The automation team of a vehicle parts plant needs a guarded press cell for one assembly line. It presses three seals into an engine cover, pushes two bolt sleeves home and leak-tests the seals. An operator loads and unloads each cover by hand. Covers change with the engine, so one person must be able to swap the tooling without lifting gear, using the plant's height-adjustable trolley.

The cover fits within 370 × 220 mm, stands 70 mm above its rim (40 mm along the rear edge) and weighs up to 5 kg. From the left seal bore, x right and y back, the seals lie at x = 0, 77 and 154. The sleeves lie at (171, -97) and (233, -97), and a port to be closed for the test at (-31, -32). Eleven bolt bosses stand 27 mm above the rim.

Six cells are needed a year. The team does special machine building: it cuts, welds and machines plate and bar. It has no moulds or press tools, and two fitters build each cell. The hall is dry.

| Need | Target or limit |
|---|---|
| Seal force | 300 N each, all three together |
| Sleeve force | 80 N each |
| Leak test | 0.5 bar, each seal judged separately |
| Clamping load on a boss | 250 N at most |
| Machine time, with test | 15 s |
| Rim height over floor | 900 to 1,000 mm |
| Clear height over the empty nest | 300 mm |
| Tool alignment after a change | within 0.3 mm |
| Push to move the tooling | 100 N at most |
| Width × depth × height | 1,400 × 1,300 × 3,000 mm |
| Mass | 1,200 kg at most |
| Supplies | air at 5.5 bar; 230 V, 100 W |
| Safety | ISO 13855 distances; ISO 13849-1 PL d |

**Design reasoning**

**What pushes back when the press is shut**

The seal, sleeve, port and test units all push down on the work or its nest, so they push the platen up. I also want a sprung rod on each of the eleven bosses, to hold the cover while the mandrels withdraw. Each spring gives 8.4 N/mm and is compressed 5 mm at rest and 16 mm more on the boss: 8.4 × 21 = 176 N.

The total is 1.94 kN from the springs, 1.08 from the seals, 1.33 from three test heads, 0.22 from two probes and 0.27 from the port plug: 4.8 kN. The platen with its rods and the upper tool are estimated at 225 kg, or 2.2 kN.

**A platen guided from above**

Fixed columns between table and crown would have to stand beside the 770 mm wide tool. Only 35 mm is left there to each upright, too little for a 38 mm column. I therefore screw four 38 mm rods to the platen and run them up through the crown, which leaves the table clear for sliding tools in and out.

The rods are chromed shaft steel in phosphor bronze bushes 110 mm long. The plates' centre lies 80 mm behind the ram, so the weight tips the platen with 2.2 kN × 0.08 m = 177 N·m. Over the bush length that is 1.6 kN at each end, shared by four rods. At a friction of 0.15 it costs about 0.5 kN.

**Air for the ram, posts for the stop**

Lifting 2.2 kN at 150 mm/s takes 330 W, so an electric ram breaks the 100 W limit. The press needs only fixed end positions, and air suits that.

- A 125 mm bore at 5.5 bar pushes 6.7 kN. Less a tenth for its own friction and 0.5 kN for the guides', and plus the weight, it closes with 7.8 kN against 4.8, a ratio of 1.6. A 100 mm bore gives 5.6 kN, a ratio of only 1.16.
- With its 32 mm rod the ram lifts 5.7 kN against 2.7 kN of weight and friction.

Four pairs of steel posts set the shut height at 395 mm and square the platen to the table. The cylinder's stroke is 400 mm and the travel 395 mm, so the posts stop the platen and not the cylinder's end. The rod joins the platen through a mushroom-headed coupling with 1 mm of radial float, so the ram does not fight the guides.

**A tool pair that leaves as one**

Separate tools would mean lifting about 105 kg out from under the platen. Instead the upper tool comes down on its posts, four hand latches tie it to the lower tool, and the pair slides out forwards.

Two spring-locked clamps of 2.5 kN grip studs on the upper tool, which weighs 1.0 kN; air releases them. Four M12 screws secure it for a run. Two 12 mm ring pins locate the lower plate, one in a hole and one in a slot, and two M12 bolts hold it.

Six air-lift balls under the plate give 3 kN against the pair's 1.7 kN. Vented, they leave the plate on ground steel pads.

**Seating seals and sleeves**

One guided cylinder drives all three mandrels. A 40 mm bore gives 230 N a seal and fails. A 50 mm bore gives 360 N, or 324 N after friction. Its body already passes about 2.5 mm from a hold-down column, so a larger one does not fit there. The mandrel row's centre lies 66 mm to one side of the cylinder: 1,080 N × 0.066 m = 71 N·m. That calls for long ball-bush guides with 20 mm rods. Acetal noses meet the seals.

Each sleeve has its own 16 mm bore slide, which gives 110 N, or 99 N after friction. The sleeve lies 28 mm from the slide's axis, with 55 mm of guide still engaged at its depth. At a friction of 0.15 there, 99 / (1 + 2 × 0.15 × 28 / 55) = 86 N is left. The holder is set for depth on an M10 × 1 thread. Its pointed pin is sprung, and slides back if it lands on the cover.

**Test air through the nest**

Hoses to the nest would put test lines in both tools. I keep valves and pressure switches in the upper tool. Three polyurethane discs dock on ports in the nest's flange, behind the cover. Air then runs through a 5 × 3 mm channel under the nest to the bore below each seal.

Each channel has its own O-ring and each circuit its own switch. At 0.5 bar the air lifts a disc's 14 mm mouth with 8 N against 440 N of cylinder force. A 25 mm bore unit plugs the cover's port with 270 N.

**An open front**

A front door would add two movements to every cycle, so I use a 14 mm light curtain. The stop is budgeted at 61 ms: curtain 10, controller 5, lock valve 12, rod lock 30 and braking 4. ISO 13855 then asks 2,000 mm/s × 0.061 s = 122 mm.

The rod lock holds 18 kN, twice the 9 kN of ram and weight. Its valve sits on its port, so no hose has to empty. The sides have hinged polycarbonate doors with locking switches. For work under the raised platen there is a safety block, and taking it from its holder stops the press.

**Plates and frame for six a year**

Solid columns would add mass for loads this small, so the frame is welded from S235 tube with 6 mm walls, 60 mm square for the posts and 100 × 60 mm for the rails. Its pads are faced and drilled after welding, which removes the distortion where it matters.

The crown is 39 mm plate. As a beam over 900 mm, with 692 mm of width left between its openings, it sees 9 MPa and bends 0.14 mm under the ram. A 20 mm plate would bend about 1 mm and tilt the guides. The 24 mm platen sees 18 MPa over the 610 mm between posts.

Plates are cut, ground on both faces and jig drilled. Guide housings, posts and hold-down columns are turned. The nest is milled from 6061 aluminium, with the features that locate the cover cut in one set-up. The entry guards are laser cut and bent.

**Two lines to the platen**

Valves in the cabinet would send every tool air line through the moving chain. A valve island on the platen needs only one air hose and one cable. From there a lever coupler feeds eight air lines and the signals to the upper tool. A second coupler on the table serves the lower tool's sensors.

**Build and service**

1. Weld, machine and paint the frame, then fit the table, pads and guides.
2. Fit the guide housings and ram to the crown and bolt it on. Its plate alone weighs about 240 kg, so the two fitters need a hoist, for which it has four M10 eye holes. The housings have 0.4 mm of float to find their rods.
3. Raise the platen to its rods and close the coupling.
4. Build both tools on the bench and bring them in. Shift the crown until the closed tool runs free, then tighten and dowel it.
5. Fit guards, cabinet and lines, then measure the stop.

Each guide has a grease nipple above the crown.

**Check against the brief**

The trolley's catch and stops, called for below, are not yet in the model that follows, and must be made before its release.

- **Seal force:** 324 N calculated, only 8% above the limit; to be tested. There is little reserve if a seal proves stiffer.
- **Sleeve force:** 86 N calculated, close to the limit; to be tested.
- **Leak test:** three separate circuits; tightness to be tested.
- **Boss load:** met while the cover lies flat, 176 N against 250 N. A cover lying askew could take the ram's whole 6.7 kN and the moving weight. Three sensors look for a raised rim before the press closes. They notice 4 mm, which is all the travel the rods have left, so a boss further from the resting edge could still be caught; their height and places must be worked out again.
- **Machine time:** movements take about 7 s, which leaves 8 s for the test; to be tested.
- **Rim height:** met, 965 mm, between 900 and 1,000 mm.
- **Clear height:** met, 330 mm from the probe tips' level to the top of the nest, where 300 mm is asked.
- **Alignment:** with the platen squared on its posts, play adds up to 0.20 mm at the plates (cones 0.10, guides 0.04, pins 0.06). The bought slides add theirs; to be tested.
- **Push:** about 50 N at a rolling friction of 0.03; to be tested. This counts on balls or rollers on the trolley's top as well. The plant has still to be asked, and a plain top must be given them. The trolley must stand level with the raised balls, 933 mm above the floor. The safe change by one person is missed: nothing holds the trolley there, and if it rolls away the 1.7 kN pair drops at the operator's feet. The table needs a catch that locks the trolley to it, and the plant's trolley a fixed stop at its far end and a removable one at the near end, to keep the pair on it while it is wheeled. What they grip and how they are fixed has to be worked out on the plant's trolley, whose frame the brief doesn't give.
- **Size:** met, 1,267 × 1,177 × 2,666 mm, within 1,400 × 1,300 × 3,000 mm. The door switches' lead is tied along the left rail; left loose, it would swing out more than 300 mm behind the cabinet and miss the depth.
- **Mass:** estimated at 1,050 kg; to be weighed.
- **Supplies:** the cylinders are sized at the full 5.5 bar, so the pressure lost in the filter and regulator is to be measured. Seals and sleeves both need about 5.1 bar (5.5 × 300 / 324 and 5.5 × 80 / 86); if less arrives, the tool's air needs a pressure booster. The 24 V load is 3.4 A × 24 V = 82 W; the mains draw is to be measured, and stays within 100 W only if the power supply is at least 82% efficient.
- **ISO 13855:** not shown yet, as the budgeted times leave only 3% in hand. The platen's edge lies 376 - 250 = 126 mm behind the beams, against the 122 mm asked, and the tool's pinch points 236 mm. Beams 5 mm further back, in the middle of their guards, would leave only 121 mm. The signal tower lies on top of the platen, as a bracket on the front edge would leave 62 mm. The stopping time must be measured, and may be 126 / 2,000 = 63 ms at most. If it is longer, the beams and their guards must move forward.
- **PL d:** two-channel inputs and a monitored double dump valve support it; the whole circuit is to be validated. The rod lock and its valve are single. If either fails, the ram's own valve and check valve must stop the platen; how fast they do so has to be worked out before release, and if they are too slow a second lock is needed.

design.py (build123d, millimetres) builds the pieces and their assembly, and ends with product, the parts list, where each made piece names the folder of its shop programs. Its other words: bodies: what moves as one, the first standing still; joins: how the copies of a body hold; joints: a tree, each at 0 in the pose drawn; stops: copies that meet at the end of a range; springs: their two ends; cables: drawn only; order: each copy with the way it comes from, and how far; show: about six seconds of the product at work; carries: the load of its use; yearly: how many are made in a year; spec: the ratings, loads, sizes and flows of such a product; drives: what moves each axis; tools: tool points with their payload; tolerances: datums, sizes and fits that matter, by piece. Part 1 of 5:

FILE: design.py
"""Guarded four-rod air press for fitting and testing seals, with a quick-change tool pair."""
import functools
import math
from collections import defaultdict
from contextlib import contextmanager

from build123d import *


UP, DOWN, RIGHT, LEFT, BACK, FRONT = (0, 0, 1), (0, 0, -1), (1, 0, 0), (-1, 0, 0), (0, 1, 0), (0, -1, 0)
ORIGIN = (0, 0, 0)


def both(v):
    return (-v, v)


def grid(*values):
    """Every combination of the coordinates; each is a number or a tuple of numbers."""
    points = [()]
    for v in values:
        points = [(*p, c) for p in points for c in (v if isinstance(v, tuple) else (v,))]
    return points


def ring(radius, count, start=0):
    turns = [math.radians(start + 360 * k / count) for k in range(count)]
    return [(radius * math.cos(a), radius * math.sin(a)) for a in turns]


def on(z, points):
    return [(p[0], p[1], z) for p in points]


def spread(sites, pattern):
    """A hole pattern repeated at each site (x, y) or (x, y, turn)."""
    return [tuple(Vector(s[:2]) + Vector(p).rotate(Axis.Z, s[2] if len(s) > 2 else 0))[:2] for s in sites for p in pattern]


# ---------------------------------------------------------------- screws
# All that ride on the platen, and those of the ram and its guides, are set with thread lock.
PITCH = {3: 0.5, 4: 0.7, 5: 0.8, 6: 1, 8: 1.25, 10: 1.5, 12: 1.75, 16: 2, 20: 1.5, 27: 2}
CLEAR = {3: 3.4, 4: 4.5, 5: 5.5, 6: 6.6, 8: 9, 10: 11, 12: 13.5, 16: 17.5}
COUNTERBORE = {4: 8, 5: 10, 6: 11, 8: 15, 10: 18, 12: 20}
CAP_HEAD = {3: 5.5, 4: 7, 5: 8.5, 6: 10, 8: 13, 10: 16, 12: 18, 16: 24}
HEX_KEY = {3: 2.5, 4: 3, 5: 4, 6: 5, 8: 6, 10: 8, 12: 10, 16: 14}
SMALL_KEY = {4: 2.5, 5: 3, 6: 4, 8: 5, 10: 6}
BUTTON_HEAD = {4: (7.6, 2.2), 5: (9.5, 2.75), 6: (10.5, 3.3)}
HEX_HEAD = {8: (13, 5.3), 12: (18, 7.5)}
RUNNING, SLIP, PRESS = 0.04, 0.03, 0.04  # on a shaft's diameter
DOWEL_GRIP = 0.02  # a seat that alone holds its ISO 2338 m6 pin is reamed this much under size
PORT_D, PORT_PITCH = 20.955, 1.814  # ISO 228 G1/2

# ---------------------------------------------------------------- levels
DECK = 950  # top of the lower plate over the floor
LOWER_T, PAD_T, TABLE_T, TOOL_T, PLATEN_T = 19, 11, 24, 15, 24
CROWN_T = 39
PAD_Z = DECK - LOWER_T
TABLE_Z = PAD_Z - PAD_T
RAIL_Z = TABLE_Z - TABLE_T
STROKE = 395
SHORT_POST, LONG_POST, FOOT = 80, 255, 60
SHUT_HEIGHT = SHORT_POST + FOOT + LONG_POST
TOOL_Z = DECK + SHUT_HEIGHT + STROKE
PLATEN_Z = TOOL_Z + TOOL_T + PLATEN_T
CROWN_UNDER = 1905
CROWN_Z = CROWN_UNDER + CROWN_T

# ---------------------------------------------------------------- frame and table
TUBE, TUBE_WALL, TUBE_R, RAIL_H, END_PAD_T = 60, 6, 9, 100, 20
FRAME_X, FRAME_FRONT, FRAME_REAR = 450, -302, 415
FRAME_MID = (FRAME_FRONT + FRAME_REAR) / 2
CORNERS = grid(both(FRAME_X), (FRAME_FRONT, FRAME_REAR))
INNER_X, OUTER_X = FRAME_X - TUBE / 2, FRAME_X + TUBE / 2
SIDE_SPAN = FRAME_REAR - FRAME_FRONT - TUBE
LEG_Z, LOW_RAIL_Z, BEARER_X = 75, 250, 150
REAR_POST_X, REAR_POST_Y = (-FRAME_X, 360), FRAME_REAR + TUBE
WALL_Y = REAR_POST_Y + TUBE / 2
TABLE_FRONT = -325
TABLE_OUTLINE = [(-398, TABLE_FRONT), (398, TABLE_FRONT), (398, -262), (418, -242), (418, 442), (326, 442), (326, 478), (-418, 478), (-418, -242), (-398, -262)]
TABLE_SCREW_X, MID_SCREW_X = 378, -52
TABLE_SCREWS = [*grid(both(TABLE_SCREW_X), (FRAME_FRONT, FRAME_REAR)), (MID_SCREW_X, FRAME_REAR)]
TABLE_PAD, TABLE_PAD_T, TABLE_PAD_PITCH, BEARER_PAD_Y = (64, 30), 5, 26, (-120, 80, 260)
RAIL_LEVELS = (LOW_RAIL_Z - RAIL_H / 2, RAIL_Z - RAIL_H / 2)
LONG_RAIL_LEVELS = (RAIL_LEVELS[0], RAIL_LEVELS[1] - TABLE_PAD_T)
TABLE_DOWEL_X, CROWN_DOWEL = TABLE_PAD_PITCH - TABLE_SCREW_X, (0, 18)
TABLE_DOWELS, CROWN_DOWELS = grid(TABLE_DOWEL_X, (FRAME_FRONT, FRAME_REAR)), spread(CORNERS[::3], [CROWN_DOWEL])
LOWER_X, LOWER_EAR, LOWER_REAR, PLATE_X = 350, -60, 260, 385
PAD_REAR, PAD_X, MID_PAD_W, SIDE_PAD_W, PAD_EDGE = 255, 265, 104, 146, 13
BALL_X, BALL_Y = 292, (-286, -160, 5, 170)
BALL_TEE_Y, BALL_TEE_Z = (14, 22), -29
LIFT_VALVE_Z, LIFT_VALVE_SCREWS = 690, grid(0, both(28))
SIDE_GUIDE, ENTRY_GUIDE, REAR_STOP = (32, 184, 44), (26, 120, 24), (30, 96, 34)  # width, length, height
GUIDE_PLAY, STOP_PLAY = 0.25, 0.1  # round the pinned lower plate
SIDE_GUIDES = grid(both(LOWER_X + GUIDE_PLAY + SIDE_GUIDE[0] / 2), 38)
ENTRY_GUIDES = grid(both(PLATE_X + GUIDE_PLAY + ENTRY_GUIDE[0] / 2), -150)
REAR_STOPS = grid((-103, 128), LOWER_REAR + STOP_PLAY + REAR_STOP[0] / 2, 90)
BAR_EDGE, BAR_WASHER_T = 16, 1.6
CABLE_BUSH = (330, 340)
READER = (-8, 300)
READER_POST, READER_POST_H, READER_Z = (30, 16), 140, 112
STAND = (410, 175)
STAND_T, STAND_H, STAND_COUPLER = 8, 220, (-38, 174)
STAND_SCREWS = grid(-11, (-104, 26))

# ---------------------------------------------------------------- platen and its guides
PLATE_FRONT, PLATE_REAR = -250, 350
NOTCH_X, NOTCH_W, NOTCH_Y = 216, 100, -142
GUIDES = grid(both(305), (-175, 275))
GUIDE_D, GUIDE_L, GUIDE_SEAT = 38, 640, 4
GUIDE_FLATS = 34, (60, 78)  # across, and from where to where
HOUSING_D, HOUSING_DROP, HOUSING_RISE, HOUSING_FLANGE = 63, 84, 46, 14
BUSH_D, BUSH_L, WIPER_D, WIPER_L = 48, 110, 50, 7
HOUSING_FLANGE_D, HOUSING_SCREWS, GREASE_Z = 102, ring(43, 4, 45), HOUSING_FLANGE / 2
COVER_D, COVER_WALL, COVER_L, COVER_SCREW_Z = 70, 3, 500, 38
RAM = (0, -30)
RAM_BORE, RAM_ROD, RAM_SPIGOT, RAM_SCREWS = 125, 32, 60, grid(both(55), both(55))  # ISO 15552 size 125
COUPLING_H, COUPLING_HEAD, COUPLING_FLOAT, RETAINER_H = 78, 16, 0.2, 30
RETAINER_SCREWS = ring(43, 4, 45)
CONES = grid(both(350), 50)
LIFTING_EYES = grid(both(230), (-90, 210))  # in the platen and the crown
CLAMP_D, CLAMP_SCREWS, CLAMP_STROKE = 44, grid(0, both(29)), 7
TOOL_SCREWS = grid(both(358), (-225, 325))
COUPLER_Y, COUPLER_DROP = -208, 60
COUPLER_SCREWS, COUPLER_PORTS, COUPLER_HOLE = ring(26, 2), [(0, 0), *ring(16, 8, 22.5)], 42
SADDLE_SCREWS = grid(both(60), both(26))
TOWER = (-272, -223, 37)  # foot of the signal tower, from the platen's top
TOWER_D, TOWER_BASE, TOWER_LENS, TOWER_BUZZER = 50, 76, 34, 42
TOWER_SCREWS, TOWER_BRACKET_T = grid((18, 34), 31), 5
ISLAND, ISLAND_SCREWS = (15, -130), grid(both(54), 0)
CHAIN_X, CHAIN_Y, CHAIN_W, CHAIN_T, CHAIN_PITCH = 45, 326, 130, 34, 46
CHAIN_R, CHAIN_TOP = 70, 2390
CHAIN_SCREW_X, CHAIN_SCREW_Z = 59, (45, 90)
DUCT, DUCT_WALL, DUCT_SCREWS = (150, 200, 550), 3, grid(both(92), both(80))

# ---------------------------------------------------------------- tool pair
POST_D, POST_X, POST_Y = 40, 305, (-120, 80)
LONG_POST_D, POST_FLATS = 43, (36, (-58, -40))
POSTS = [(x, y, 0 if x > 0 else 180) for y in POST_Y for x in both(POST_X)]  # the latch side faces outward
LATCH_PIVOT, LATCH_ARM, LINK_W, LINK_T, LINK_GAP = LONG_POST + 19, 92, 18, 12, 0.3
CATCH_Z = SHORT_POST + FOOT + LONG_POST - LATCH_PIVOT - LATCH_ARM
SENSOR_L, SENSOR_PITCH, SENSOR_GAP = 30, 1, 1  # M8 x 1 barrels; the inductive ones switch at 2 mm
PLUNGER_STROKE, SWITCH_PRESSED = 10, 1.5
PLUNGER_TIP = POST_D / 2 + LINK_GAP + 1 - PLUNGER_STROKE  # from the post's axis
PLATE_BOLTS, RING_PINS = grid(both(295), -228), grid(both(365), -154)
HANDLES, HANDLE_SPAN = grid(both(184), -228), 148
HANDLE_SCREWS = grid(both(HANDLE_SPAN / 2), both(9))
HOLD_DOWNS = [(-170, -110, 90), (-35, -110, 90), (96, -110, 0), (174, -110, 0), (-168, -5, 90), (176, -15, 90), (125, 12, 90), (-68, 68, 90), (-162, 80, 90), (6, 72, 0), (93, 80, 90)]
COLUMN_D, COLUMN_L, COLUMN_FLANGE, COLUMN_SCREWS = 42, 136, 10, grid(both(28), both(11))
COLUMN_FLANGE_D, COLUMN_FLATS = 75, 44
COLUMN_ROOM, ROD_BUSH_D, HOLD_STROKE = 30, 18, 20
ROD_D, ROD_L, SPRING_L, SPRING_FREE, SPRING_D, SPRING_WIRE = 13, 341, 42, 47, 30, 3
BLOCK_H, SCALLOP_R = 36, 12
FRONT_BLOCK, REAR_BLOCK, CABLE_WAY = (84, 58), (60, 66), (38, 8)
FRONT_BLOCKS, REAR_BLOCKS = [(-178, -113, 0), (192, -110, 180)], [(-186, 63, 0), (202, 91, 180)]
FRONT_BLOCK_SCREWS, REAR_BLOCK_SCREWS = grid(-30, both(17)), grid(-18, both(20))
SENSOR_BLOCKS, SENSOR_BLOCK_SCREWS = [(-210, -58, 180), (216, -16, 0), (216, 24, 0)], grid(0, both(12))
NEST_FLANGE, NEST_BODY, NEST_TOWER = 15, 40, 76
# The cover lies between the blocks, its rim on the nest's flange and in front of the disc heads; hold-downs and probes meet its bolt bosses
BOSS_TOP = NEST_FLANGE + 27
NEST_OUTLINE = [(-132, -124), (-102, -124), (-88, -112), (-64, -112), (-50, -126), (-20, -126), (-6, -112), (28, -112), (42, -140), (132, -140), (146, -112), (146, -66),
                (192, -50), (192, 34), (146, 52), (146, 94), (96, 104), (92, 146), (-136, 146), (-136, 26), (-186, 26), (-186, -80), (-132, -80)]
NEST_SCREWS, NEST_DOWELS = grid((-117, -35, 48, 133), -108) + grid((-124, -44, 39, 123), 86), [(-76, -96), (168, 18)]
BORES, BORE_D, BORE_FLOOR = grid((-115, -38, 39), -30), 40, 18
HEADS = grid((-100, -20, 60), 115)
AIR_PORT_D, CHANNEL_W, CHANNEL_DEPTH = 4, 5, 3  # from each head's port under the nest to its bore
LOOP_L, LOOP_R, LOOP_W, LOOP_DEPTH = 146, 7, 3, 1.5  # the O-ring groove round each channel
PROBES, PROBE_Y = (56, 118), -127
PLUG = (-146, -62)
JUNCTION, JUNCTION_SCREWS = (-298, 190), grid(0, both(50))
TIES = [(-152, 230, 0), (0, 230, 0), (145, 230, 0), (310, 230, 0), (-243, 186, 90), (-246, 72, 90)]
RIGHT_BRACKET, LEFT_BRACKET = (87, -170, 0), (-308, -49, -90)
BRACKET_T, BRACKET_W, BRACKET_H, RIB_T = 12, 58, 210, 8
BRACKET_BOLTS, BRACKET_DOWELS = grid(both(38), (-66, 13)), grid(both(40), -26)
RIGHT_WEB_HOLES, RIGHT_WEB_DOWELS = grid(both(21), (-180, -200)), grid(both(21), (-148, -190))
PILLARS, PILLAR_SPIGOT, PILLAR_SEAT = grid(both(27), both(15)), 12, 2.5
LEFT_WEB_HOLES, MANIFOLD_HOLES, REBATE = grid(both(11), -184), grid(0, (-96, -150)), 2
SEAL_CYLINDER = dict(w=148, d=64, h=94, bore=50, stroke=30, gap=15, plate=12, size=8, holes=grid(both(38), both(14)), guide=20)
PLUG_CYLINDER = dict(w=92, d=42, h=54, bore=25, stroke=30, gap=3, plate=9, size=6, holes=grid(both(22), both(12)), guide=13)
GUIDE_SPREAD = 0.36  # of a guided cylinder's width, from its middle to each guide rod
SEAL_UNIT, PLUG_UNIT = (28, -22, -201), (-234, -49, -246)  # middle of each cylinder's lower face, from the tool plate
SUB_PLATE_DOWELS = grid(both(38), 0)
SUB_PLATE_T, MANDREL_L, ADAPTER_T, ARM_T = 16, 64, 16, 12
SLIDE_W, SLIDE_D, SLIDE_H, SLIDE_Z, PROBE_STROKE = 34, 30, 72, -212, 20
PROBE_BLOCK_H, PROBE_FOOT, PROBE_BLOCK_SCREWS = 51, 10, grid(both(10), -6)
HOLDER_L, PIN_D, PIN_OUT = 65, 5, 44
PIN_GUIDE, PIN_HEAD, PIN_TRAVEL, PIN_SPRING_L, PIN_SPRING_FREE, PIN_STOP_L = 25, 3, 38, 70, 90, 40
CARRIER_Z, CARRIER_T, HEAD_STROKE, HEAD_CYLINDER_H, HEAD_ROD_OUT = -278, 12, 15, 37, 4
HEAD_SCREWS, HANGER, HANGER_SCREWS = [(-17, 17), (17, -17)], (20, 40), grid(0, both(10))
DISC_D, DISC_T, HEAD_BODY_T = 48, 27, 12
HEAD_DOCK = SHUT_HEIGHT + CARRIER_Z - CARRIER_T - HEAD_CYLINDER_H - HEAD_ROD_OUT - HEAD_BODY_T - DISC_T - NEST_FLANGE  # the stroke at which a disc meets its port
SWITCHES, SWITCH_X = (-145, -203), (-36, 0, 36)
SWITCH_SCREWS = [(-10, -10), (10, 10)]
SWITCH_DROP, SWITCH_BRACKET_SCREWS = 25, grid(both(18), 16)
TOOL_BOX, DISTRIBUTOR, TOOL_BOX_SCREWS = (240, 175), (240, 0), grid(0, both(77))
SENSOR_SOCKETS, AIR_SOCKETS = grid((-18, 0, 18), tuple(range(-36, 55, 18))), grid((-18, 0, 18), tuple(range(-18, 55, 18)))
TRUNK_SOCKET, SOCKET_DROP = (0, -55), 44
POST_TIES = {2: (-145, -64), 4: (-64,)}  # on which post, and how far under the tool plate
TOOL_TIE = (-245, -150)

# ---------------------------------------------------------------- guards and controls
PROFILE, SLOT_W, SLOT_DEPTH, PANE_T = 30, 6.4, 8, 6
DOOR_W, DOOR_H, DOOR_Z = 650, 968, 1416
DOOR_X, DOOR_Y = OUTER_X - PROFILE / 2, FRAME_MID + 0.5
HINGE_Y, HINGE_Z, HINGE_T, HINGE_HOLE = FRAME_REAR - TUBE / 2, 400, 6, (18, 14)
ACTUATOR_T = 8
DOOR_HANDLE_Z, DOOR_HANDLE_SCREWS = -376, both(47)
DOOR_SWITCH, DOOR_SWITCH_SCREWS = (DOOR_X - PROFILE - ACTUATOR_T, 140), grid(0, both(32))
DAMPER_D, DAMPERS = 24, ((282, 415), (100, 441))  # from the door's middle
SILL_SCREWS, FILLER_SCREWS = both(250), (1000, 1800)
PANEL_T, PANEL_Z, SEAM_Z = 3, 900, 1390
PANEL_SCREW_Z = (930, 1360, 1420, 1870)
TRAY_X, TRAY_W, TRAY_PITCH, TRAY_SCREW_Z = 140, 100, 85, (1038, 1718)
GUARD_T, GUARD_W, GUARD_D, GUARD_Z, GUARD_H = 3, 63, 78, 830, 1070
GUARD_X, GUARD_Y, OUTER_GUARD_X = 485, FRAME_FRONT - TUBE / 2, -520
GUARD_SCREW_Z, CONSOLE_BOLT_Z, SCREEN_BOLT_Z, TIE_BOLT_Z = (850, 1860), (925, 955), 1090, 1885
GUARD_HOLE_X = GUARD_X - FRAME_X
CURTAIN_Z, CURTAIN_L, CURTAIN_Y = 915, 960, -44
HEADER_Z = (CURTAIN_Z + CURTAIN_L - 25, CROWN_UNDER + 10)
FACE_Y = GUARD_Y - GUARD_D
CURTAIN_TIES = [(GUARD_W - GUARD_X - 10, FACE_Y + GUARD_T, GUARD_Z + 30), (-397, FACE_Y, HEADER_Z[0] + 10)]  # hold the receiver's lead out of the beams
CONSOLE_T = 4
OP_BOX, START_BOX, BOX_SCREWS = (-452, 1046), (-562, 1046), grid(0, both(44))
SCREEN, SCREEN_SCREWS = (565, 1180), grid(both(37.5), both(37.5))  # VESA 75
SERVICE_T, SERVICE_SCREW_X = 5, 300
SERVICE_SCREWS = grid(both(SERVICE_SCREW_X), LONG_RAIL_LEVELS)
CABINET, CABINET_W, CABINET_D = (150, 530), 500, 190  # on the service plate as seen from behind
CABINET_SCREWS, CHASSIS_SCREWS, CHASSIS_Z, CHASSIS_T = grid(both(232), both(232)), grid(both(205), both(205)), 16, 3
GLAND_X, LOWER_GLAND_X, GLAND_Z = (-200, -160, -120, -80, -40), (-180, -100, -40), 60
FRAME_EARTH_Z, RAIL_TIES, HOSE_TIES = 220, (-150, 80, 310), (150, 180, 210)
DIN_Y, DIN_SCREWS = (140, 0), grid(both(180), 0)
AIR_SET, MAIN_VALVE, ISOLATOR, UNIT_SCREWS = (-215, 380), (-200, 560), (-278, 775), grid(both(30), 0)

# ---------------------------------------------------------------- materials and finishes
STEEL, C45, SHAFT, ALLOY = "mild steel S235", "steel C45", "hardened shaft steel", "alloy steel 42CrMo4"
SHEET, STAINLESS, BRONZE = "steel DC01", "stainless steel 303", "phosphor bronze"
ALU, ALU_SHEET, ALU_PROFILE, ACETAL = "aluminium 6061-T6", "aluminium 5052-H32", "aluminium 6063-T6", "acetal (POM)"
ORANGE, GREY, YELLOW, PALE, DARK = "#f26a1b paint", "#c2c4b8 paint", "#e2b81c paint", "#c3d0e2 paint", "#262c36 paint"
NICKEL, BLACKENED, BLACK, BLUE = "nickel", "blackened steel", "black plastic", "#1c74d0 plastic"

# ---------------------------------------------------------------- features
PIECES, THREADS = {}, []


def piece(**facts):
    """Enters a piece in the parts list, with the threads that its features cut."""
    def enter(make):
        key = make.__name__.removeprefix("make_")
        name = key.replace("_", " ").capitalize()
        PIECES[name] = dict(facts) if "bought" in facts else {"folder": key, **facts}

        @functools.cache
        def build():
            THREADS.clear()
            part = make()
            if THREADS:
                PIECES[name]["threads"] = list(THREADS)
            return part
        build.name = name
        return build
    return enter


def made(material, finish):
    return piece(material=material, finish=finish)


def bought(name, finish, grams, **more):
    return piece(bought=name, finish=finish, grams=grams, **more)


def at(point, z=UP, x=None):
    return Plane(origin=point, z_dir=z, x_dir=x or (BACK if z[0] else RIGHT)).location


def outline(points, radius=0):
    """A sketch of a polygon with rounded corners; a third number in a point is that corner's own radius."""
    corners, edges = [], []
    for before, here, after in zip([points[-1], *points[:-1]], points, [*points[1:], points[0]]):
        p, r = Vector(here[:2]), here[2] if len(here) > 2 else radius
        a, b = (Vector(before[:2]) - p).normalized(), (Vector(after[:2]) - p).normalized()
        half = math.acos(a.dot(b)) / 2
        corners.append([p + a * (r / math.tan(half)), p + (a + b).normalized() * (r / math.sin(half) - r), p + b * (r / math.tan(half))] if r else [p])
    for corner, following in zip(corners, [*corners[1:], corners[0]]):
        if len(corner) == 3:
            edges.append(Edge.make_three_point_arc(*corner))
        if (following[0] - corner[-1]).length > 1e-6:
            edges.append(Edge.make_line(corner[-1], following[0]))
    return Face(Wire(edges))


def plate(points, low, high, radius=0, plane=Plane.XY, mode=Mode.ADD):
    extrude(plane.offset(low) * outline(points, radius), amount=high - low, dir=plane.z_dir, mode=mode)


def block(xs, ys, zs, radius=0, mode=Mode.ADD):
    plate([(xs[0], ys[0]), (xs[1], ys[0]), (xs[1], ys[1]), (xs[0], ys[1])], *zs, radius, mode=mode)


def pocket(xs, ys, zs, radius=0):
    block(xs, ys, zs, radius, Mode.SUBTRACT)


def boxes(size, centres, mode=Mode.ADD):
    with Locations(*centres):
        Box(*size, mode=mode)


def boss(d, starts, way, length, mode=Mode.ADD):
    with Locations(*[at(p, way) for p in starts]):
        Cylinder(d / 2, length, align=(Align.CENTER, Align.CENTER, Align.MIN), mode=mode)


def hexagon(across, low, high, mode=Mode.ADD):
    plate(ring(across / math.sqrt(3), 6), low, high, mode=mode)


def drill(d, starts, way, depth):
    boss(d, starts, way, depth, Mode.SUBTRACT)


def thread(size, start, way, length, male=True, pitch=None):
    THREADS.append({"male": male, "d": size, "pitch": pitch or PITCH[size], "from": list(start), "to": list(Vector(start) + Vector(way) * length)})


def tap(size, starts, way, depth, pitch=None):
    drill(size, starts, way, depth)
    for p in starts:
        thread(size, p, way, depth, False, pitch)


def counterbore(size, starts, way, through, depth=None):
    drill(CLEAR[size], starts, way, through)
    drill(COUNTERBORE[size], starts, way, depth or size + 1)


def countersink(size, starts, way, through):
    """For an ISO 10642 head."""
    drill(CLEAR[size], starts, way, through)
    with Locations(*[at(p, way) for p in starts]):
        Cone(1.12 * size, size / 2, 0.62 * size, align=(Align.CENTER, Align.CENTER, Align.MIN), mode=Mode.SUBTRACT)


def turned(outside, *bores):
    """Revolves rows of (diameter, z) about z, and takes the bores' rows away."""
    for rows, mode in [(outside, Mode.ADD), *[(b, Mode.SUBTRACT) for b in bores]]:
        points = dict.fromkeys([(0, rows[0][1]), *[(d / 2, z) for d, z in rows], (0, rows[-1][1])])
        revolve(Plane.XZ * outline(list(points)), Axis.Z, mode=mode)


def shaft(d, low, high, first=0.5, last=0.5):
    """Rows of one diameter, with a chamfer at each end."""
    return list(dict.fromkeys([(d - 2 * first, low), (d, low + abs(first)), (d, high - abs(last)), (d - 2 * last, high)]))


def seat(d, low, high, first=0.5, last=0.5):
    """Rows of one bore, with a lead-in at each end."""
    return shaft(d, low, high, -first, -last)


def stud(size, z, length, pitch=None):
    """Rows of a threaded end that rises from z: relief, thread and chamfer."""
    p = pitch or PITCH[size]
    root = size - 1.5 * p
    return [(root, z), (root, z + 2 * p), (size, z + 2 * p), (size, z + length - 0.75 * p), (root, z + length)]


def spanner_flats(across, zs):
    for side in both(1):
        pocket(both(across), sorted((side * across / 2, side * across)), zs)


def folded(path, t, ys, radius=None):
    """Sheet of thickness t along its middle line (x, z), between ys; the inside radius is t unless given."""
    points, sides, radius = [Vector(p) for p in path], ([], []), radius or t
    ways = [(b - a).normalized() for a, b in zip(points, points[1:])]
    for p, a, b in zip(points, [ways[0], *ways], [*ways, ways[-1]]):
        turn = round(a.cross(b).Z)
        across = Vector(-a.Y - b.Y, a.X + b.X) * (t / 2 if turn else t / 4)
        for side, rows in zip(both(1), sides):
            q = p + across * side
            rows.append((q.X, q.Y, 0 if not turn else radius if turn == side else radius + t))
    plate(sides[0] + sides[1][::-1], -ys[1], -ys[0], plane=Plane.XZ)


def box_tube(w, h, low, high, plane=Plane.XY, wall=TUBE_WALL, radius=TUBE_R):
    for inset, mode in ((0, Mode.ADD), (wall, Mode.SUBTRACT)):
        a, b = w / 2 - inset, h / 2 - inset
        plate([(-a, -b), (a, -b), (a, b), (-a, b)], low, high, radius - inset, plane, mode)


# ---------------------------------------------------------------- standard parts
STANDARDS = {"Cap screw": "ISO4762", "Button screw": "ISO7380", "Countersunk screw": "ISO10642", "Hex bolt": "ISO4017"}
CAP, BUTTON, SUNK, HEX = STANDARDS


@functools.cache
def screw(kind, size, length):
    """The maker of one size of standard screw."""
    @functools.cache
    def build():
        shank = shaft(size, -length, 0, size / 10, 0)
        with BuildPart() as p:
            if kind == CAP:
                turned(shank + shaft(CAP_HEAD[size], 0, size, 0, size / 10))
                hexagon(HEX_KEY[size], 0.45 * size, size, Mode.SUBTRACT)
            elif kind == BUTTON:
                d, h = BUTTON_HEAD[size]
                turned(shank + [(d, 0), (d, 0.15 * h), (0.9 * d, 0.4 * h), (0.5 * d, h)])
                hexagon(SMALL_KEY[size], 0.4 * h, h, Mode.SUBTRACT)
            elif kind == SUNK:
                turned(shank[:2] + [(size, -0.62 * size), (2.24 * size, 0)])
                hexagon(SMALL_KEY[size], -0.44 * size, 0, Mode.SUBTRACT)
            else:
                turned(shank)
                hexagon(HEX_HEAD[size][0], 0, HEX_HEAD[size][1])
        return p.part
    build.name = f"{kind} M{size}x{length}"
    PIECES[build.name] = {"bought": f"{STANDARDS[kind]} M{size}x{length}", "finish": BLACKENED if kind == CAP else "zinc steel"}
    return build


@piece(bought="ISO7089 M12")
def make_washer():
    with BuildPart() as p:
        turned(shaft(24, 0, 2.5, 0, 0), seat(13, 0, 2.5, 0, 0))
    return p.part


@piece(bought="ISO7089 M8")
def make_bar_washer():
    with BuildPart() as p:
        turned(shaft(16, 0, BAR_WASHER_T, 0, 0), seat(8.4, 0, BAR_WASHER_T, 0, 0))
    return p.part


def dowel(d, length):
    with BuildPart() as p:
        turned(shaft(d, 0, length, d / 10, d / 10))
    return p.part


@piece(bought="ISO2338 8x24")
def make_nest_dowel():
    return dowel(8, 24)


@piece(bought="ISO2338 12x24")
def make_tip_pin():
    return dowel(12, 24)


@piece(bought="ISO2338 8x35")
def make_frame_dowel():
    return dowel(8, 35)


@piece(bought="ISO2338 8x20")
def make_bracket_dowel():
    return dowel(8, 20)


@piece(bought="ISO2338 6x16")
def make_slide_dowel():
    return dowel(6, 16)


@piece(bought="ISO2338 4x12")
def make_cylinder_dowel():
    return dowel(4, 12)


@piece(bought=f"ISO2338 4x{PIN_STOP_L}")
def make_probe_stop():  # guides the probe's spring and ends the pin's travel
    return dowel(4, PIN_STOP_L)


@piece(bought="ISO4026 M6x12")
def make_set_screw():
    with BuildPart() as p:
        turned(shaft(6, -12, 0, 0.6, 0))
        hexagon(3, -4, 0, Mode.SUBTRACT)
    return p.part


def lock_nut(size, across, steel, height):
    with BuildPart() as p:
        hexagon(across, 0, steel)
        turned(shaft(across - 0.5, steel, height, 0), seat(size, 0, height, 0, 0))
    return p.part


@piece(bought="ISO10511 M4")
def make_small_lock_nut():
    return lock_nut(4, 7, 3.2, 5)


@piece(bought="ISO7040 M5")
def make_guard_lock_nut():
    return lock_nut(5, 8, 4.7, 6.2)


@piece(bought="ISO4035 M16")
def make_foot_nut():
    with BuildPart() as p:
        hexagon(24, 0, 8)
        drill(16, [ORIGIN], UP, 8)
    return p.part


@piece(bought="ISO4032 M6")
def make_earth_nut():
    with BuildPart() as p:
        hexagon(10, 0, 5.2)
        drill(6, [ORIGIN], UP, 5.2)
    return p.part


@bought("toothed lock washer DIN 6798 M6", "zinc steel", 0.4, material="spring steel")
def make_toothed_washer():
    with BuildPart() as p:
        plate([q for pair in zip(ring(5.5, 12), ring(4.5, 12, 15)) for q in pair], 0, 1)
        drill(6.4, [ORIGIN], UP, 1)
    return p.part


@bought("bonded sealing washer M5", "black rubber", 0.3, material="rubber NBR")
def make_sealing_washer():
    with BuildPart() as p:
        turned(shaft(10, 0, 1.2, 0, 0), seat(5, 0, 1.2, 0, 0))
    return p.part


@bought("lock nut M27 x 2", "zinc steel", 130, material=STEEL)
def make_ram_nut():
    with BuildPart() as p:
        hexagon(41, 0, 21)
        tap(27, [ORIGIN], UP, 21)
    return p.part


# ---------------------------------------------------------------- frame
def upright_tube():
    box_tube(TUBE, TUBE, LEG_Z, CROWN_UNDER - END_PAD_T)


LAMP_X, LAMP_Z, LAMP_L = 436, 1235, 250
LAMP_SCREW = LAMP_L / 2 + 30


@made(STEEL, GREY)
def make_left_upright():
    with BuildPart() as p:
        upright_tube()
        tap(6, grid(0, -TUBE / 2, GUARD_SCREW_Z), BACK, TUBE_WALL)
    return p.part


@made(STEEL, GREY)
def make_right_upright():
    with BuildPart() as p:
        upright_tube()
        tap(6, grid(0, -TUBE / 2, GUARD_SCREW_Z), BACK, TUBE_WALL)
        tap(5, grid(LAMP_X - FRAME_X, TUBE / 2, (LAMP_Z - LAMP_SCREW, LAMP_Z + LAMP_SCREW)), FRONT, TUBE_WALL)
        tap(5, [(-TUBE / 2, 0, LIFT_VALVE_Z + z) for _, z in LIFT_VALVE_SCREWS], RIGHT, TUBE_WALL)
    return p.part


@made(STEEL, GREY)
def make_rear_upright():
    with BuildPart() as p:
        upright_tube()
        tap(5, [(TUBE / 2, HINGE_HOLE[0] - TUBE / 2, DOOR_Z + a + b) for a, b in grid(both(HINGE_Z), both(HINGE_HOLE[1]))], LEFT, TUBE_WALL)
    return p.part


@made(STEEL, GREY)
def make_far_upright():
    with BuildPart() as p:
        upright_tube()
        tap(5, [(-TUBE / 2, HINGE_HOLE[0] - TUBE / 2, DOOR_Z + a + b) for a, b in grid(both(HINGE_Z), both(HINGE_HOLE[1]))], RIGHT, TUBE_WALL)
    return p.part


@made(STEEL, GREY)
def make_wall_post():
    with BuildPart() as p:
        box_tube(TUBE, TUBE, LOW_RAIL_Z - RAIL_H, CROWN_UNDER - 5)
        tap(6, grid(0, TUBE / 2, (FRAME_EARTH_Z, *PANEL_SCREW_Z)), FRONT, TUBE_WALL)
        tap(6, grid(TUBE / 2, -10, FILLER_SCREWS), LEFT, TUBE_WALL)
    return p.part


@made(STEEL, GREY)
def make_long_rail():
    with BuildPart() as p:
        box_tube(TUBE, RAIL_H, -INNER_X, INNER_X, Plane.YZ)
        tap(6, grid((MID_SCREW_X, *both(TABLE_SCREW_X)), 0, RAIL_H / 2), DOWN, TUBE_WALL)
        drill(8, [(TABLE_DOWEL_X, 0, RAIL_H / 2)], DOWN, TUBE_WALL)
        tap(6, grid(both(SERVICE_SCREW_X), TUBE / 2, 0), FRONT, TUBE_WALL)
    return p.part


@made(STEEL, GREY)
def make_cross_rail():
    with BuildPart() as p:
        box_tube(TUBE, RAIL_H, -SIDE_SPAN / 2, SIDE_SPAN / 2, Plane.YZ)
        tap(6, grid(SILL_SCREWS, FRAME_X - DOOR_X, RAIL_H / 2), DOWN, TUBE_WALL)
    return p.part


def end_pad():
    block(both(TUBE / 2), both(TUBE / 2), (0, END_PAD_T), TUBE_R)
    tap(16, [(0, 0, END_PAD_T)], DOWN, END_PAD_T)


@made(STEEL, GREY)
def make_end_pad():
    with BuildPart() as p:
        end_pad()
    return p.part


@made(STEEL, GREY)
def make_crown_pad():  # faced in the welded frame, parallel to the table pads
    with BuildPart() as p:
        end_pad()
        drill(8, on(END_PAD_T, [CROWN_DOWEL]), DOWN, END_PAD_T)
    return p.part


@made(STEEL, GREY)
def make_table_pad():  # all are faced to one plane in the welded frame
    with BuildPart() as p:
        block(both(TABLE_PAD[0] / 2), both(TABLE_PAD[1] / 2), (0, TABLE_PAD_T), 4)
        drill(10, [(-TABLE_PAD_PITCH / 2, 0, 0)], UP, TABLE_PAD_T)
        drill(8, [(TABLE_PAD_PITCH / 2, 0, 0)], UP, TABLE_PAD_T)
    return p.part


@bought("levelling foot M16, 100 mm, 15 kN", "zinc steel", 900, material=STEEL)
def make_levelling_foot():
    with BuildPart() as p:
        turned([(100, 0), (100, 8), (36, 22), (16, 22), (16, 109), (14, 110)])
        hexagon(24, 22, 34)
        thread(16, (0, 0, 34), UP, 76)
    return p.part


def pad_screws(width):
    return grid(both(width / 2 - PAD_EDGE), (TABLE_FRONT + PAD_EDGE, 40, PAD_REAR - PAD_EDGE))


def bar_screws(size):
    return grid(0, both(size[1] / 2 - BAR_EDGE))


PAD_SCREWS = pad_screws(MID_PAD_W) + spread(grid(both(PAD_X), 0), pad_screws(SIDE_PAD_W))
READER_POST_SCREWS = grid(both(8), 0)


@made(STEEL, GREY)
def make_table():
    with BuildPart() as p:
        plate(TABLE_OUTLINE, -TABLE_T, 0, 6)
        counterbore(6, on(0, TABLE_SCREWS), DOWN, TABLE_T)
        drill(8, on(0, TABLE_DOWELS), DOWN, TABLE_T)
        drill(45, grid(both(BALL_X), BALL_Y, 0), DOWN, TABLE_T)
        drill(20, on(0, RING_PINS), DOWN, TABLE_T)
        drill(84, on(0, [CABLE_BUSH]), DOWN, TABLE_T)
        drill(CLEAR[6], on(0, spread([READER], READER_POST_SCREWS)), DOWN, TABLE_T)
        tap(12, on(0, PLATE_BOLTS), DOWN, TABLE_T)
        tap(6, on(0, PAD_SCREWS), DOWN, 14)
        for sites, size in ((SIDE_GUIDES, SIDE_GUIDE), (ENTRY_GUIDES, ENTRY_GUIDE), (REAR_STOPS, REAR_STOP)):
            tap(8, on(0, spread(sites, bar_screws(size))), DOWN, TABLE_T)
        tap(8, on(0, spread([STAND], STAND_SCREWS)), DOWN, TABLE_T)
    return p.part


def slide_pad(width, side=0):
    with BuildPart() as p:
        block(both(width / 2), (TABLE_FRONT, PAD_REAR), (0, PAD_T), 2)
        counterbore(6, on(PAD_T, pad_screws(width)), DOWN, PAD_T)
        if side:
            drill(58, grid(side * (BALL_X - PAD_X), BALL_Y, PAD_T), DOWN, PAD_T)
            drill(15, [(side * (PLATE_BOLTS[1][0] - PAD_X), PLATE_BOLTS[1][1], PAD_T)], DOWN, PAD_T)
    return p.part


@made(C45, NICKEL)
def make_middle_pad():
    return slide_pad(MID_PAD_W)


@made(C45, NICKEL)
def make_left_pad():
    return slide_pad(SIDE_PAD_W, -1)


@made(C45, NICKEL)
def make_right_pad():
    return slide_pad(SIDE_PAD_W, 1)


# Six lie under the tool pair and lift its 1.7 kN with 3 kN; vented, they leave it on the pads.
@bought("air-lift ball transfer unit, 500 N at 5.5 bar, 45 mm body with tolerance ring", "zinc steel", 330, material=STEEL)
def make_ball_transfer():  # the ball stands 2 mm higher under air
    with BuildPart() as p:
        turned(shaft(45 + 2 * PRESS, -22, 0, 1, 0) + [(56, 0), (56, 5), (42, 6), (30, 9)])
        with Locations((0, 0, PAD_T - 14)):
            Sphere(14)
        boss(6, [(0, BALL_TEE_Y[0] + 4, BALL_TEE_Z)], UP, 8)
        boss(8, [(0, BALL_TEE_Y[0], BALL_TEE_Z)], BACK, BALL_TEE_Y[1] - BALL_TEE_Y[0])  # push-in tee
    return p.part


@bought("3/2 hand valve with detent, G1/8, two outlets", "aluminium", 160, material=ALU)
def make_lift_valve():  # raises the ball transfers; its knob is drawn fast
    with BuildPart() as p:
        block(both(16), both(35), (0, 8), 3)
        block(both(16), both(21), (8, 32), 3)
        boss(10, grid(16, (-13, 0, 13), 20), RIGHT, 10)
        boss(24, [(0, 0, 32)], UP, 8)
        block(both(4), both(16), (40, 54), 3)
        drill(CLEAR[5], on(8, LIFT_VALVE_SCREWS), DOWN, 8)
    return p.part


BLOCK_AXIS_Z = 42


@bought("press safety block, screw-adjusted 760 to 840 mm, 50 kN, with coded tag", "red paint", 3200, material=ALU)
def make_safety_block():  # stands under the raised tool or platen for work there; stowed on the low front rail
    with BuildPart() as p:
        turned(shaft(60, -380, -368, 1, 1) + shaft(50, -368, 320, 0, 0) + shaft(60, 320, 350, 2, 2) + shaft(30, 350, 368, 0, 0) + shaft(60, 368, 380, 1, 1))
    return p.part


@bought("holder for a safety block, with coded safety switch, two channels, 24 V 1 W", BLACK, 700, material=ALU)
def make_block_holder():
    with BuildPart() as p:
        block(both(TABLE_SCREW_X + 12), both(20), (0, 4), 4)
        boxes((20, 40, 26), grid(both(280), 0, 17))
        block((-240, -180), both(15), (4, 16), 3)  # switch
        drill(50, [(-300, 0, BLOCK_AXIS_Z)], RIGHT, 600)
        drill(7.5, grid(both(TABLE_SCREW_X), 0, 0), UP, 4)
    return p.part


def guide_bar(size, lead):
    """A bar that steers or stops the lower plate, with a lead-in at each corner."""
    x, y = size[0] / 2, size[1] / 2
    half = [(x - lead, -y), (x, 3 * lead - y), (x, y - 3 * lead), (x - lead, y)]
    with BuildPart() as p:
        plate(half + [(-a, -b) for a, b in half], 0, size[2])
        drill(CLEAR[8], on(size[2], bar_screws(size)), DOWN, size[2])
    return p.part


@made(C45, NICKEL)
def make_side_guide():
    return guide_bar(SIDE_GUIDE, 5)


@made(C45, NICKEL)
def make_entry_guide():
    return guide_bar(ENTRY_GUIDE, 4)


@made(C45, NICKEL)
def make_rear_stop():
    return guide_bar(REAR_STOP, 1)


LOCATING_BUSH = shaft(20 + PRESS, -20, 0, 0.8, 0) + shaft(26, 0, PAD_T - 1, 0), seat(12, -20, PAD_T - 1, 0.5, 1)


@made(ALLOY, BLACKENED)
def make_locating_bush():
    with BuildPart() as p:
        turned(*LOCATING_BUSH)
    return p.part


BEAD_Z = -TABLE_T - 0.3  # its bead snaps under the table
CABLE_BUSH_ROWS = shaft(84.8, BEAD_Z - 3, BEAD_Z, 1.5, 0) + shaft(83.9, BEAD_Z, 0, 0, 0) + shaft(100, 0, 44, 0, 2), seat(78, BEAD_Z - 3, 44, 0.5, 2)


@made(ACETAL, BLACK)
def make_cable_bush():
    with BuildPart() as p:
        turned(*CABLE_BUSH_ROWS)
    return p.part


CHAIN_BACK = CHAIN_Y + 2 * CHAIN_R
DUCT_AT = (CHAIN_X, CHAIN_Y + CHAIN_R)
DOOR_SWITCHES = grid(both(DOOR_SWITCH[0]), DOOR_SWITCH[1])


@made(STEEL, GREY)
def make_crown():
    with BuildPart() as p:
        block(both(OUTER_X), (GUARD_Y, WALL_Y + 15), (-CROWN_T, 0), 10)
        pocket((CHAIN_X - 72, CHAIN_X + 72), (CHAIN_Y - 25, CHAIN_Y + 25), (-CROWN_T, 0), 6)
        pocket((CHAIN_X - 46, CHAIN_X + 46), (CHAIN_BACK - 35, CHAIN_BACK + 15), (-CROWN_T, 0), 10)
        drill(20, on(0, CORNERS), DOWN, CROWN_T)
        drill(HOUSING_D, on(0, GUIDES), DOWN, CROWN_T)
        drill(RAM_SPIGOT, on(0, [RAM]), DOWN, CROWN_T)
        drill(CLEAR[12], on(0, spread([RAM], RAM_SCREWS)), DOWN, CROWN_T)
        drill(8, on(0, CROWN_DOWELS), DOWN, CROWN_T)
        drill(CLEAR[6], grid((CHAIN_X - CHAIN_SCREW_X, CHAIN_X + CHAIN_SCREW_X), CHAIN_BACK, 0), DOWN, CROWN_T)
        tap(10, on(0, LIFTING_EYES), DOWN, CROWN_T)
        tap(8, on(0, spread(GUIDES, HOUSING_SCREWS)), DOWN, 18)
        tap(6, on(0, spread([DUCT_AT], DUCT_SCREWS)), DOWN, 14)
        tap(5, on(-CROWN_T, spread(DOOR_SWITCHES, DOOR_SWITCH_SCREWS)), UP, 12)
    return p.part


# ---------------------------------------------------------------- platen drive and guides
BUSH_Z = WIPER_L - HOUSING_DROP
HOUSING_FLOAT = 0.4  # each housing finds its rod before it is screwed tight
COVER_SPIGOT = COVER_D - 2 * COVER_WALL - 0.4
BUSH_CLOSURE, BUSH_GROOVE = 0.04, tuple(GREASE_Z - BUSH_Z + z for z in both(3))  # what the bore loses in pressing; the grease grooves
GUIDE_HOUSING = (shaft(HOUSING_D - HOUSING_FLOAT, -HOUSING_DROP, 0, 1, 0) + shaft(HOUSING_FLANGE_D, 0, HOUSING_FLANGE) + shaft(COVER_SPIGOT, HOUSING_FLANGE, HOUSING_RISE, 0, 1),
                 seat(WIPER_D, -HOUSING_DROP, BUSH_Z, 0.5, 0) + seat(BUSH_D, BUSH_Z, BUSH_Z + BUSH_L, 0.5, 0) + seat(42, BUSH_Z + BUSH_L, HOUSING_RISE, 0))
GUIDE_BUSH = (shaft(BUSH_D + PRESS, 0, BUSH_GROOVE[0], 1, 0) + shaft(BUSH_D - 2, *BUSH_GROOVE, 0, 0) + shaft(BUSH_D + PRESS, BUSH_GROOVE[1], BUSH_L, 0, 1),
              seat(GUIDE_D + BUSH_CLOSURE, 0, BUSH_GROOVE[0], 1, 0) + seat(GUIDE_D + 2, *BUSH_GROOVE, 0, 0) + seat(GUIDE_D + BUSH_CLOSURE, BUSH_GROOVE[1], BUSH_L, 0, 1))
NIPPLE_SEAT = (0, 1 - HOUSING_FLANGE_D / 2, GREASE_Z)
GUIDE_ROD = (shaft(GUIDE_D - 2 * RUNNING, 0, GUIDE_L, 1, 1),)
ROD_CAP = shaft(58, 0, 10, 1, 1), seat(CLEAR[12], 0, 10, 0, 0)


@made(C45, BLACKENED)
def make_guide_housing():
    with BuildPart() as p:
        turned(*GUIDE_HOUSING)
        spanner_flats(HOUSING_FLANGE_D - 2, (0, HOUSING_FLANGE))
        drill(CLEAR[8], on(HOUSING_FLANGE, HOUSING_SCREWS), DOWN, HOUSING_FLANGE)
        drill(5, [NIPPLE_SEAT], BACK, HOUSING_FLANGE_D / 2 - 1)
        tap(6, [NIPPLE_SEAT], BACK, 10)
        tap(5, [(0, -COVER_SPIGOT / 2, COVER_SCREW_Z)], BACK, 12)
    return p.part


@made(BRONZE, "bronze")
def make_guide_bush():  # grease runs round the outer groove and through to the inner one
    with BuildPart() as p:
        turned(*GUIDE_BUSH)
        drill(3, [(0, -BUSH_D / 2, GREASE_Z - BUSH_Z)], BACK, BUSH_D / 2)
    return p.part


@bought("grease nipple DIN 71412 A, M6", "zinc steel", 3, material=STEEL)
def make_grease_nipple():
    with BuildPart() as p:
        turned(shaft(6, -5.5, 0, 0.6, 0) + [(5, 3), (5, 6), (6.5, 7.5), (6.5, 8.5), (4, 10.5)])
        hexagon(7, 0, 3)
        thread(6, ORIGIN, DOWN, 5.5)
    return p.part


@made(STEEL, GREY)
def make_rod_cover():  # keeps hands from the rod and its cap, and dust from the bush
    with BuildPart() as p:
        turned(shaft(COVER_D, 0, COVER_L, 0, 0), seat(COVER_D - 2 * COVER_WALL, 0, COVER_L, 0, 0))
        drill(CLEAR[5], grid(0, -COVER_D / 2, (COVER_SCREW_Z - HOUSING_FLANGE, COVER_L - COVER_SCREW_Z + HOUSING_FLANGE)), BACK, 2 * COVER_WALL)  # screw and vent, either way up
    return p.part


@bought("ribbed end plug for tube 70 x 3", BLACK, 25, material="LDPE")
def make_cover_plug():
    with BuildPart() as p:
        turned(shaft(COVER_D - 2 * COVER_WALL + 2 * PRESS, -15, 0, 1, 0) + shaft(COVER_D, 0, 5, 0, 2), seat(58, -15, 0, 0, 0))
    return p.part


@bought("rod wiper 38 x 50 x 7, steel case", "black rubber", 12, material="rubber NBR")
def make_wiper():
    with BuildPart() as p:
        turned(shaft(WIPER_D, 0, WIPER_L, 0), [(GUIDE_D, 0), (GUIDE_D, 2), (42, 4), (42, WIPER_L)])
    return p.part


@made(SHAFT, "chrome")
def make_guide_rod():
    with BuildPart() as p:
        turned(*GUIDE_ROD)
        spanner_flats(*GUIDE_FLATS)
        tap(12, [ORIGIN], UP, 28)
        tap(12, [(0, 0, GUIDE_L)], DOWN, 28)
    return p.part


@made(C45, BLACKENED)
def make_rod_cap():  # keeps the rod in its housing; it stays 25 mm clear at the ram's full stroke
    with BuildPart() as p:
        turned(*ROD_CAP)
    return p.part


RAM_NAME = "air cylinder ISO 15552, bore 125, stroke 400, 5.5 bar, with end cushions, spring-applied rod lock 18 kN 30 ms, pilot check valve and position sensors 24 V"
LOCK_W, LOCK_H, CAP_H, BARREL_L, PISTON_T = 160, 170, 46, 450, 45
BARREL_Z = LOCK_H + CAP_H
RAM_PORTS = grid(0, 70, (LOCK_H + CAP_H / 2, BARREL_Z + BARREL_L + CAP_H / 2))
LOCK_PORT, LOCK_VALVE_SCREWS = (0, LOCK_W / 2, 60), grid(both(24), 0)

@bought(RAM_NAME, "aluminium", 21000, material=ALU)
def make_ram_cylinder():
    top = BARREL_Z + BARREL_L
    with BuildPart() as p:
        turned(shaft(RAM_SPIGOT - 0.1, -20, 0, 1, 0) + shaft(133, 0, top, 0, 0))
        block(both(LOCK_W / 2), both(LOCK_W / 2), (0, LOCK_H), 12)
        for z in (LOCK_H, top):
            block(both(70), both(70), (z, z + CAP_H), 14)
        boss(12, on(BARREL_Z, RAM_SCREWS), UP, BARREL_L)
        boss(20, on(top + CAP_H, RAM_SCREWS), UP, 10)
        boxes((12, 10, 30), grid(0, 70, (BARREL_Z + 25, BARREL_Z + 60, top - 25)))  # position sensors
        drill(RAM_BORE, [(0, 0, top)], DOWN, 400 + PISTON_T)
        drill(RAM_ROD + 0.1, [(0, 0, -20)], UP, BARREL_Z + 30)
        tap(12, on(0, RAM_SCREWS), UP, 24)
        tap(PORT_D, RAM_PORTS, FRONT, 16, PORT_PITCH)
        tap(5, [(x, *LOCK_PORT[1:]) for x, _ in LOCK_VALVE_SCREWS], FRONT, 12)
    return p.part


@bought("speed controller G1/2, meter-in and meter-out, 12 mm tube", NICKEL, 150, material="brass C360")
def make_speed_controller():  # holds the ram to its speed even when the other chamber is empty
    with BuildPart() as p:
        turned(shaft(PORT_D, -12, 0, 1.5, 0) + shaft(26, 0, 40, 0, 1))
        boss(12, [(-26, 0, 20)], RIGHT, 52)  # its two needles
        drill(9, [(0, 0, -12)], UP, 52)
        thread(PORT_D, ORIGIN, DOWN, 12, pitch=PORT_PITCH)
    return p.part


@bought("3/2 poppet valve with quick exhaust and position switch, 12 ms, 24 V 3 W", "aluminium", 280, material=ALU)
def make_lock_valve():  # sits on the rod lock's port, so that no hose has to empty
    with BuildPart() as p:
        block(both(31), both(18), (0, 8), 3)
        block(both(17), both(18), (8, 44), 3)
        boxes((30, 36, 30), [(0, -36, 26)])  # coil and plug
        boss(18, [(0, 18, 26)], BACK, 28)  # silencer
        boss(12, [(0, 0, 44)], UP, 12)
        drill(CLEAR[5], on(8, LOCK_VALVE_SCREWS), DOWN, 8)
    return p.part


@bought(RAM_NAME, "chrome", 5800, material=C45)
def make_ram_rod():
    tip, top = PLATEN_Z + COUPLING_H - 30 - CROWN_Z, BARREL_Z + BARREL_L
    with BuildPart() as p:
        turned(shaft(27, tip, tip + 54, 1.5, 0) + shaft(RAM_ROD, tip + 54, top - PISTON_T, 1, 0) + shaft(RAM_BORE - 0.1, top - PISTON_T, top, 2, 2))
        spanner_flats(27, (tip + 54, tip + 68))
        thread(27, (0, 0, tip), UP, 54)
    return p.part


COUPLING = (shaft(60, COUPLING_FLOAT, COUPLING_HEAD, 1, 1) + shaft(42, COUPLING_HEAD, COUPLING_H, 0, 1),)
RETAINER = shaft(108, 0, RETAINER_H, 1, 1), seat(62, 0, COUPLING_HEAD, 0.5, 0) + seat(44, COUPLING_HEAD, RETAINER_H, 1, 0.5)


@made(C45, BLACKENED)
def make_ram_coupling():  # floats 1 mm sideways under its retainer
    with BuildPart() as p:
        turned(*COUPLING)
        drill(8, [(0, -21, 24)], BACK, 42)  # for a tommy bar
        tap(27, [(0, 0, COUPLING_H)], DOWN, 40)
    return p.part


@made(C45, BLACKENED)
def make_coupling_retainer():
    with BuildPart() as p:
        turned(*RETAINER)
        drill(CLEAR[10], on(RETAINER_H, RETAINER_SCREWS), DOWN, RETAINER_H)
    return p.part


def notched(width):
    """The outline of the platen and the tool plate, with the notch for the service coupler."""
    a, b = NOTCH_X - width / 2, NOTCH_X + width / 2
    return [(-PLATE_X, PLATE_FRONT), (a, PLATE_FRONT), (a, NOTCH_Y), (b, NOTCH_Y), (b, PLATE_FRONT), (PLATE_X, PLATE_FRONT), (PLATE_X, PLATE_REAR), (-PLATE_X, PLATE_REAR)]


CHAIN_FOOT_SCREWS = grid(both(40), -32)


@made(STEEL, ORANGE)
def make_platen():
    with BuildPart() as p:
        plate(notched(NOTCH_W), -PLATEN_T, 0, 6)
        drill(GUIDE_D, on(0, GUIDES), DOWN, GUIDE_SEAT)
        drill(CLEAR[12], on(0, GUIDES + TOOL_SCREWS), DOWN, PLATEN_T)
        drill(CLAMP_D, on(0, CONES), DOWN, PLATEN_T)
        tap(10, on(0, spread([RAM], RETAINER_SCREWS) + LIFTING_EYES), DOWN, PLATEN_T)
        tap(6, on(0, spread([(CHAIN_X, CHAIN_Y)], CHAIN_FOOT_SCREWS)), DOWN, 14)
        tap(5, on(0, spread(CONES, CLAMP_SCREWS) + spread([(NOTCH_X, COUPLER_Y)], SADDLE_SCREWS) + spread([ISLAND], ISLAND_SCREWS)), DOWN, 13)
        tap(5, on(0, spread([TOWER[:2]], TOWER_SCREWS)), DOWN, 13)
    return p.part


CONE_D, CONE_H, NECK_D, KNOB_D, KNOB_UNDER, KNOB_TOP = 32, 30, 8, 13, 37, 48
CLAMP_NAME = "pull-stud clamp with cone seat, spring-locked, air-released, 2.5 kN"
CLAMP_SLIDE_L, CLAMP_SLIDE_Z = 13, (KNOB_UNDER - PLATEN_T - 5, KNOB_UNDER - PLATEN_T)


@bought(CLAMP_NAME, "steel", 740, material=STEEL)
def make_tool_clamp():
    with BuildPart() as p:
        turned(shaft(CLAMP_D - SLIP, -PLATEN_T, 0, 1, 0) + shaft(68, 0, 8, 0) + shaft(46, 8, 52, 0, 2),
               [(CONE_D, -PLATEN_T), (CONE_D, 2 - PLATEN_T), (KNOB_D, CONE_H - PLATEN_T), (KNOB_D, KNOB_TOP + 2 - PLATEN_T)])
        pocket((0, CLAMP_SLIDE_L + CLAMP_STROKE), both(9 + RUNNING), CLAMP_SLIDE_Z)
        drill(CLEAR[5], on(8, CLAMP_SCREWS), DOWN, 8)
        boss(10, [(0, 0, 52)], UP, 10)
    return p.part


@bought(CLAMP_NAME, "steel", 10, material=ALLOY)
def make_clamp_slide():  # the fork under the stud's knob; its spring and piston are left out
    with BuildPart() as p:
        block((0, CLAMP_SLIDE_L), both(9), CLAMP_SLIDE_Z)
        drill(NECK_D + 0.6, [ORIGIN], UP, KNOB_TOP)
    return p.part


SADDLE = dict(path=[(-68, 1), (-47, 1), (-47, 1 - COUPLER_DROP), (47, 1 - COUPLER_DROP), (47, 1), (68, 1)], t=2, ys=both(40))


@made(SHEET, ORANGE)
def make_coupler_saddle():
    with BuildPart() as p:
        folded(**SADDLE)
        drill(6.5, on(2, SADDLE_SCREWS), DOWN, 2)
        drill(COUPLER_HOLE, [(0, 0, -COUPLER_DROP)], UP, 2)
        drill(CLEAR[4], on(-COUPLER_DROP, COUPLER_SCREWS), UP, 2)
    return p.part


COUPLER_NAME = "round multi-line coupler with cam lever, 8 air lines and a 24 V plug"
LEVER_END, LEVER_PIVOT, LEVER_SWING, LEVER_STOP_R = (-34, -72), -16, 30, 14


@bought(COUPLER_NAME, NICKEL, 320, material=ALU)
def make_coupler_socket():
    with BuildPart() as p:
        turned(shaft(60, -30, 0, 1, 1))
        boss(8 - 2 * RUNNING, [(-36, 0, LEVER_PIVOT)], RIGHT, 72)
        boss(4, [(-34, y, LEVER_PIVOT + z) for y, z in ring(LEVER_STOP_R, 1, -LEVER_SWING / 2)], RIGHT, 68)
        boss(9, on(0, COUPLER_PORTS), UP, 26)
        tap(4, on(0, COUPLER_SCREWS), DOWN, 11)
    return p.part


@bought(COUPLER_NAME, NICKEL, 180, material=ALU)
def make_coupler_plug():
    with BuildPart() as p:
        turned(shaft(52, -48, -30, 1, 0))
        boss(11, on(-48, COUPLER_PORTS), DOWN, 14)
        drill(7, on(-62, COUPLER_PORTS), UP, 4)
    return p.part


@bought(COUPLER_NAME, "stainless steel", 90, material="stainless steel 304")
def make_coupler_lever():  # swings to free the plug; its cam is left out
    y, z = LEVER_END
    with BuildPart() as p:
        for x in (-34, 31):
            plate([(24, -4, 8), (-14, -4, 8), (y - 7, z - 5, 3), (y + 5, z - 5, 3), (-4, -40, 8), (24, -36, 8)], x, x + 3, plane=Plane.YZ)
        boss(5, [(-31, y, z)], RIGHT, 62)
        drill(8, [(-36, 0, LEVER_PIVOT)], RIGHT, 72)
        with BuildSketch(Plane.YZ):
            with BuildLine(mode=Mode.PRIVATE):
                swing = CenterArc((0, LEVER_PIVOT), LEVER_STOP_R, -LEVER_SWING / 2, LEVER_SWING)
            SlotArc(swing, 4 + 2 * RUNNING)
        extrude(amount=36, both=True, mode=Mode.SUBTRACT)
    return p.part


@bought(COUPLER_NAME, BLUE, 6, material="PA6")
def make_coupler_grip():
    with BuildPart() as p:
        boss(9, [(-31, *LEVER_END)], RIGHT, 62)
        drill(5, [(-31, *LEVER_END)], RIGHT, 62)
    return p.part
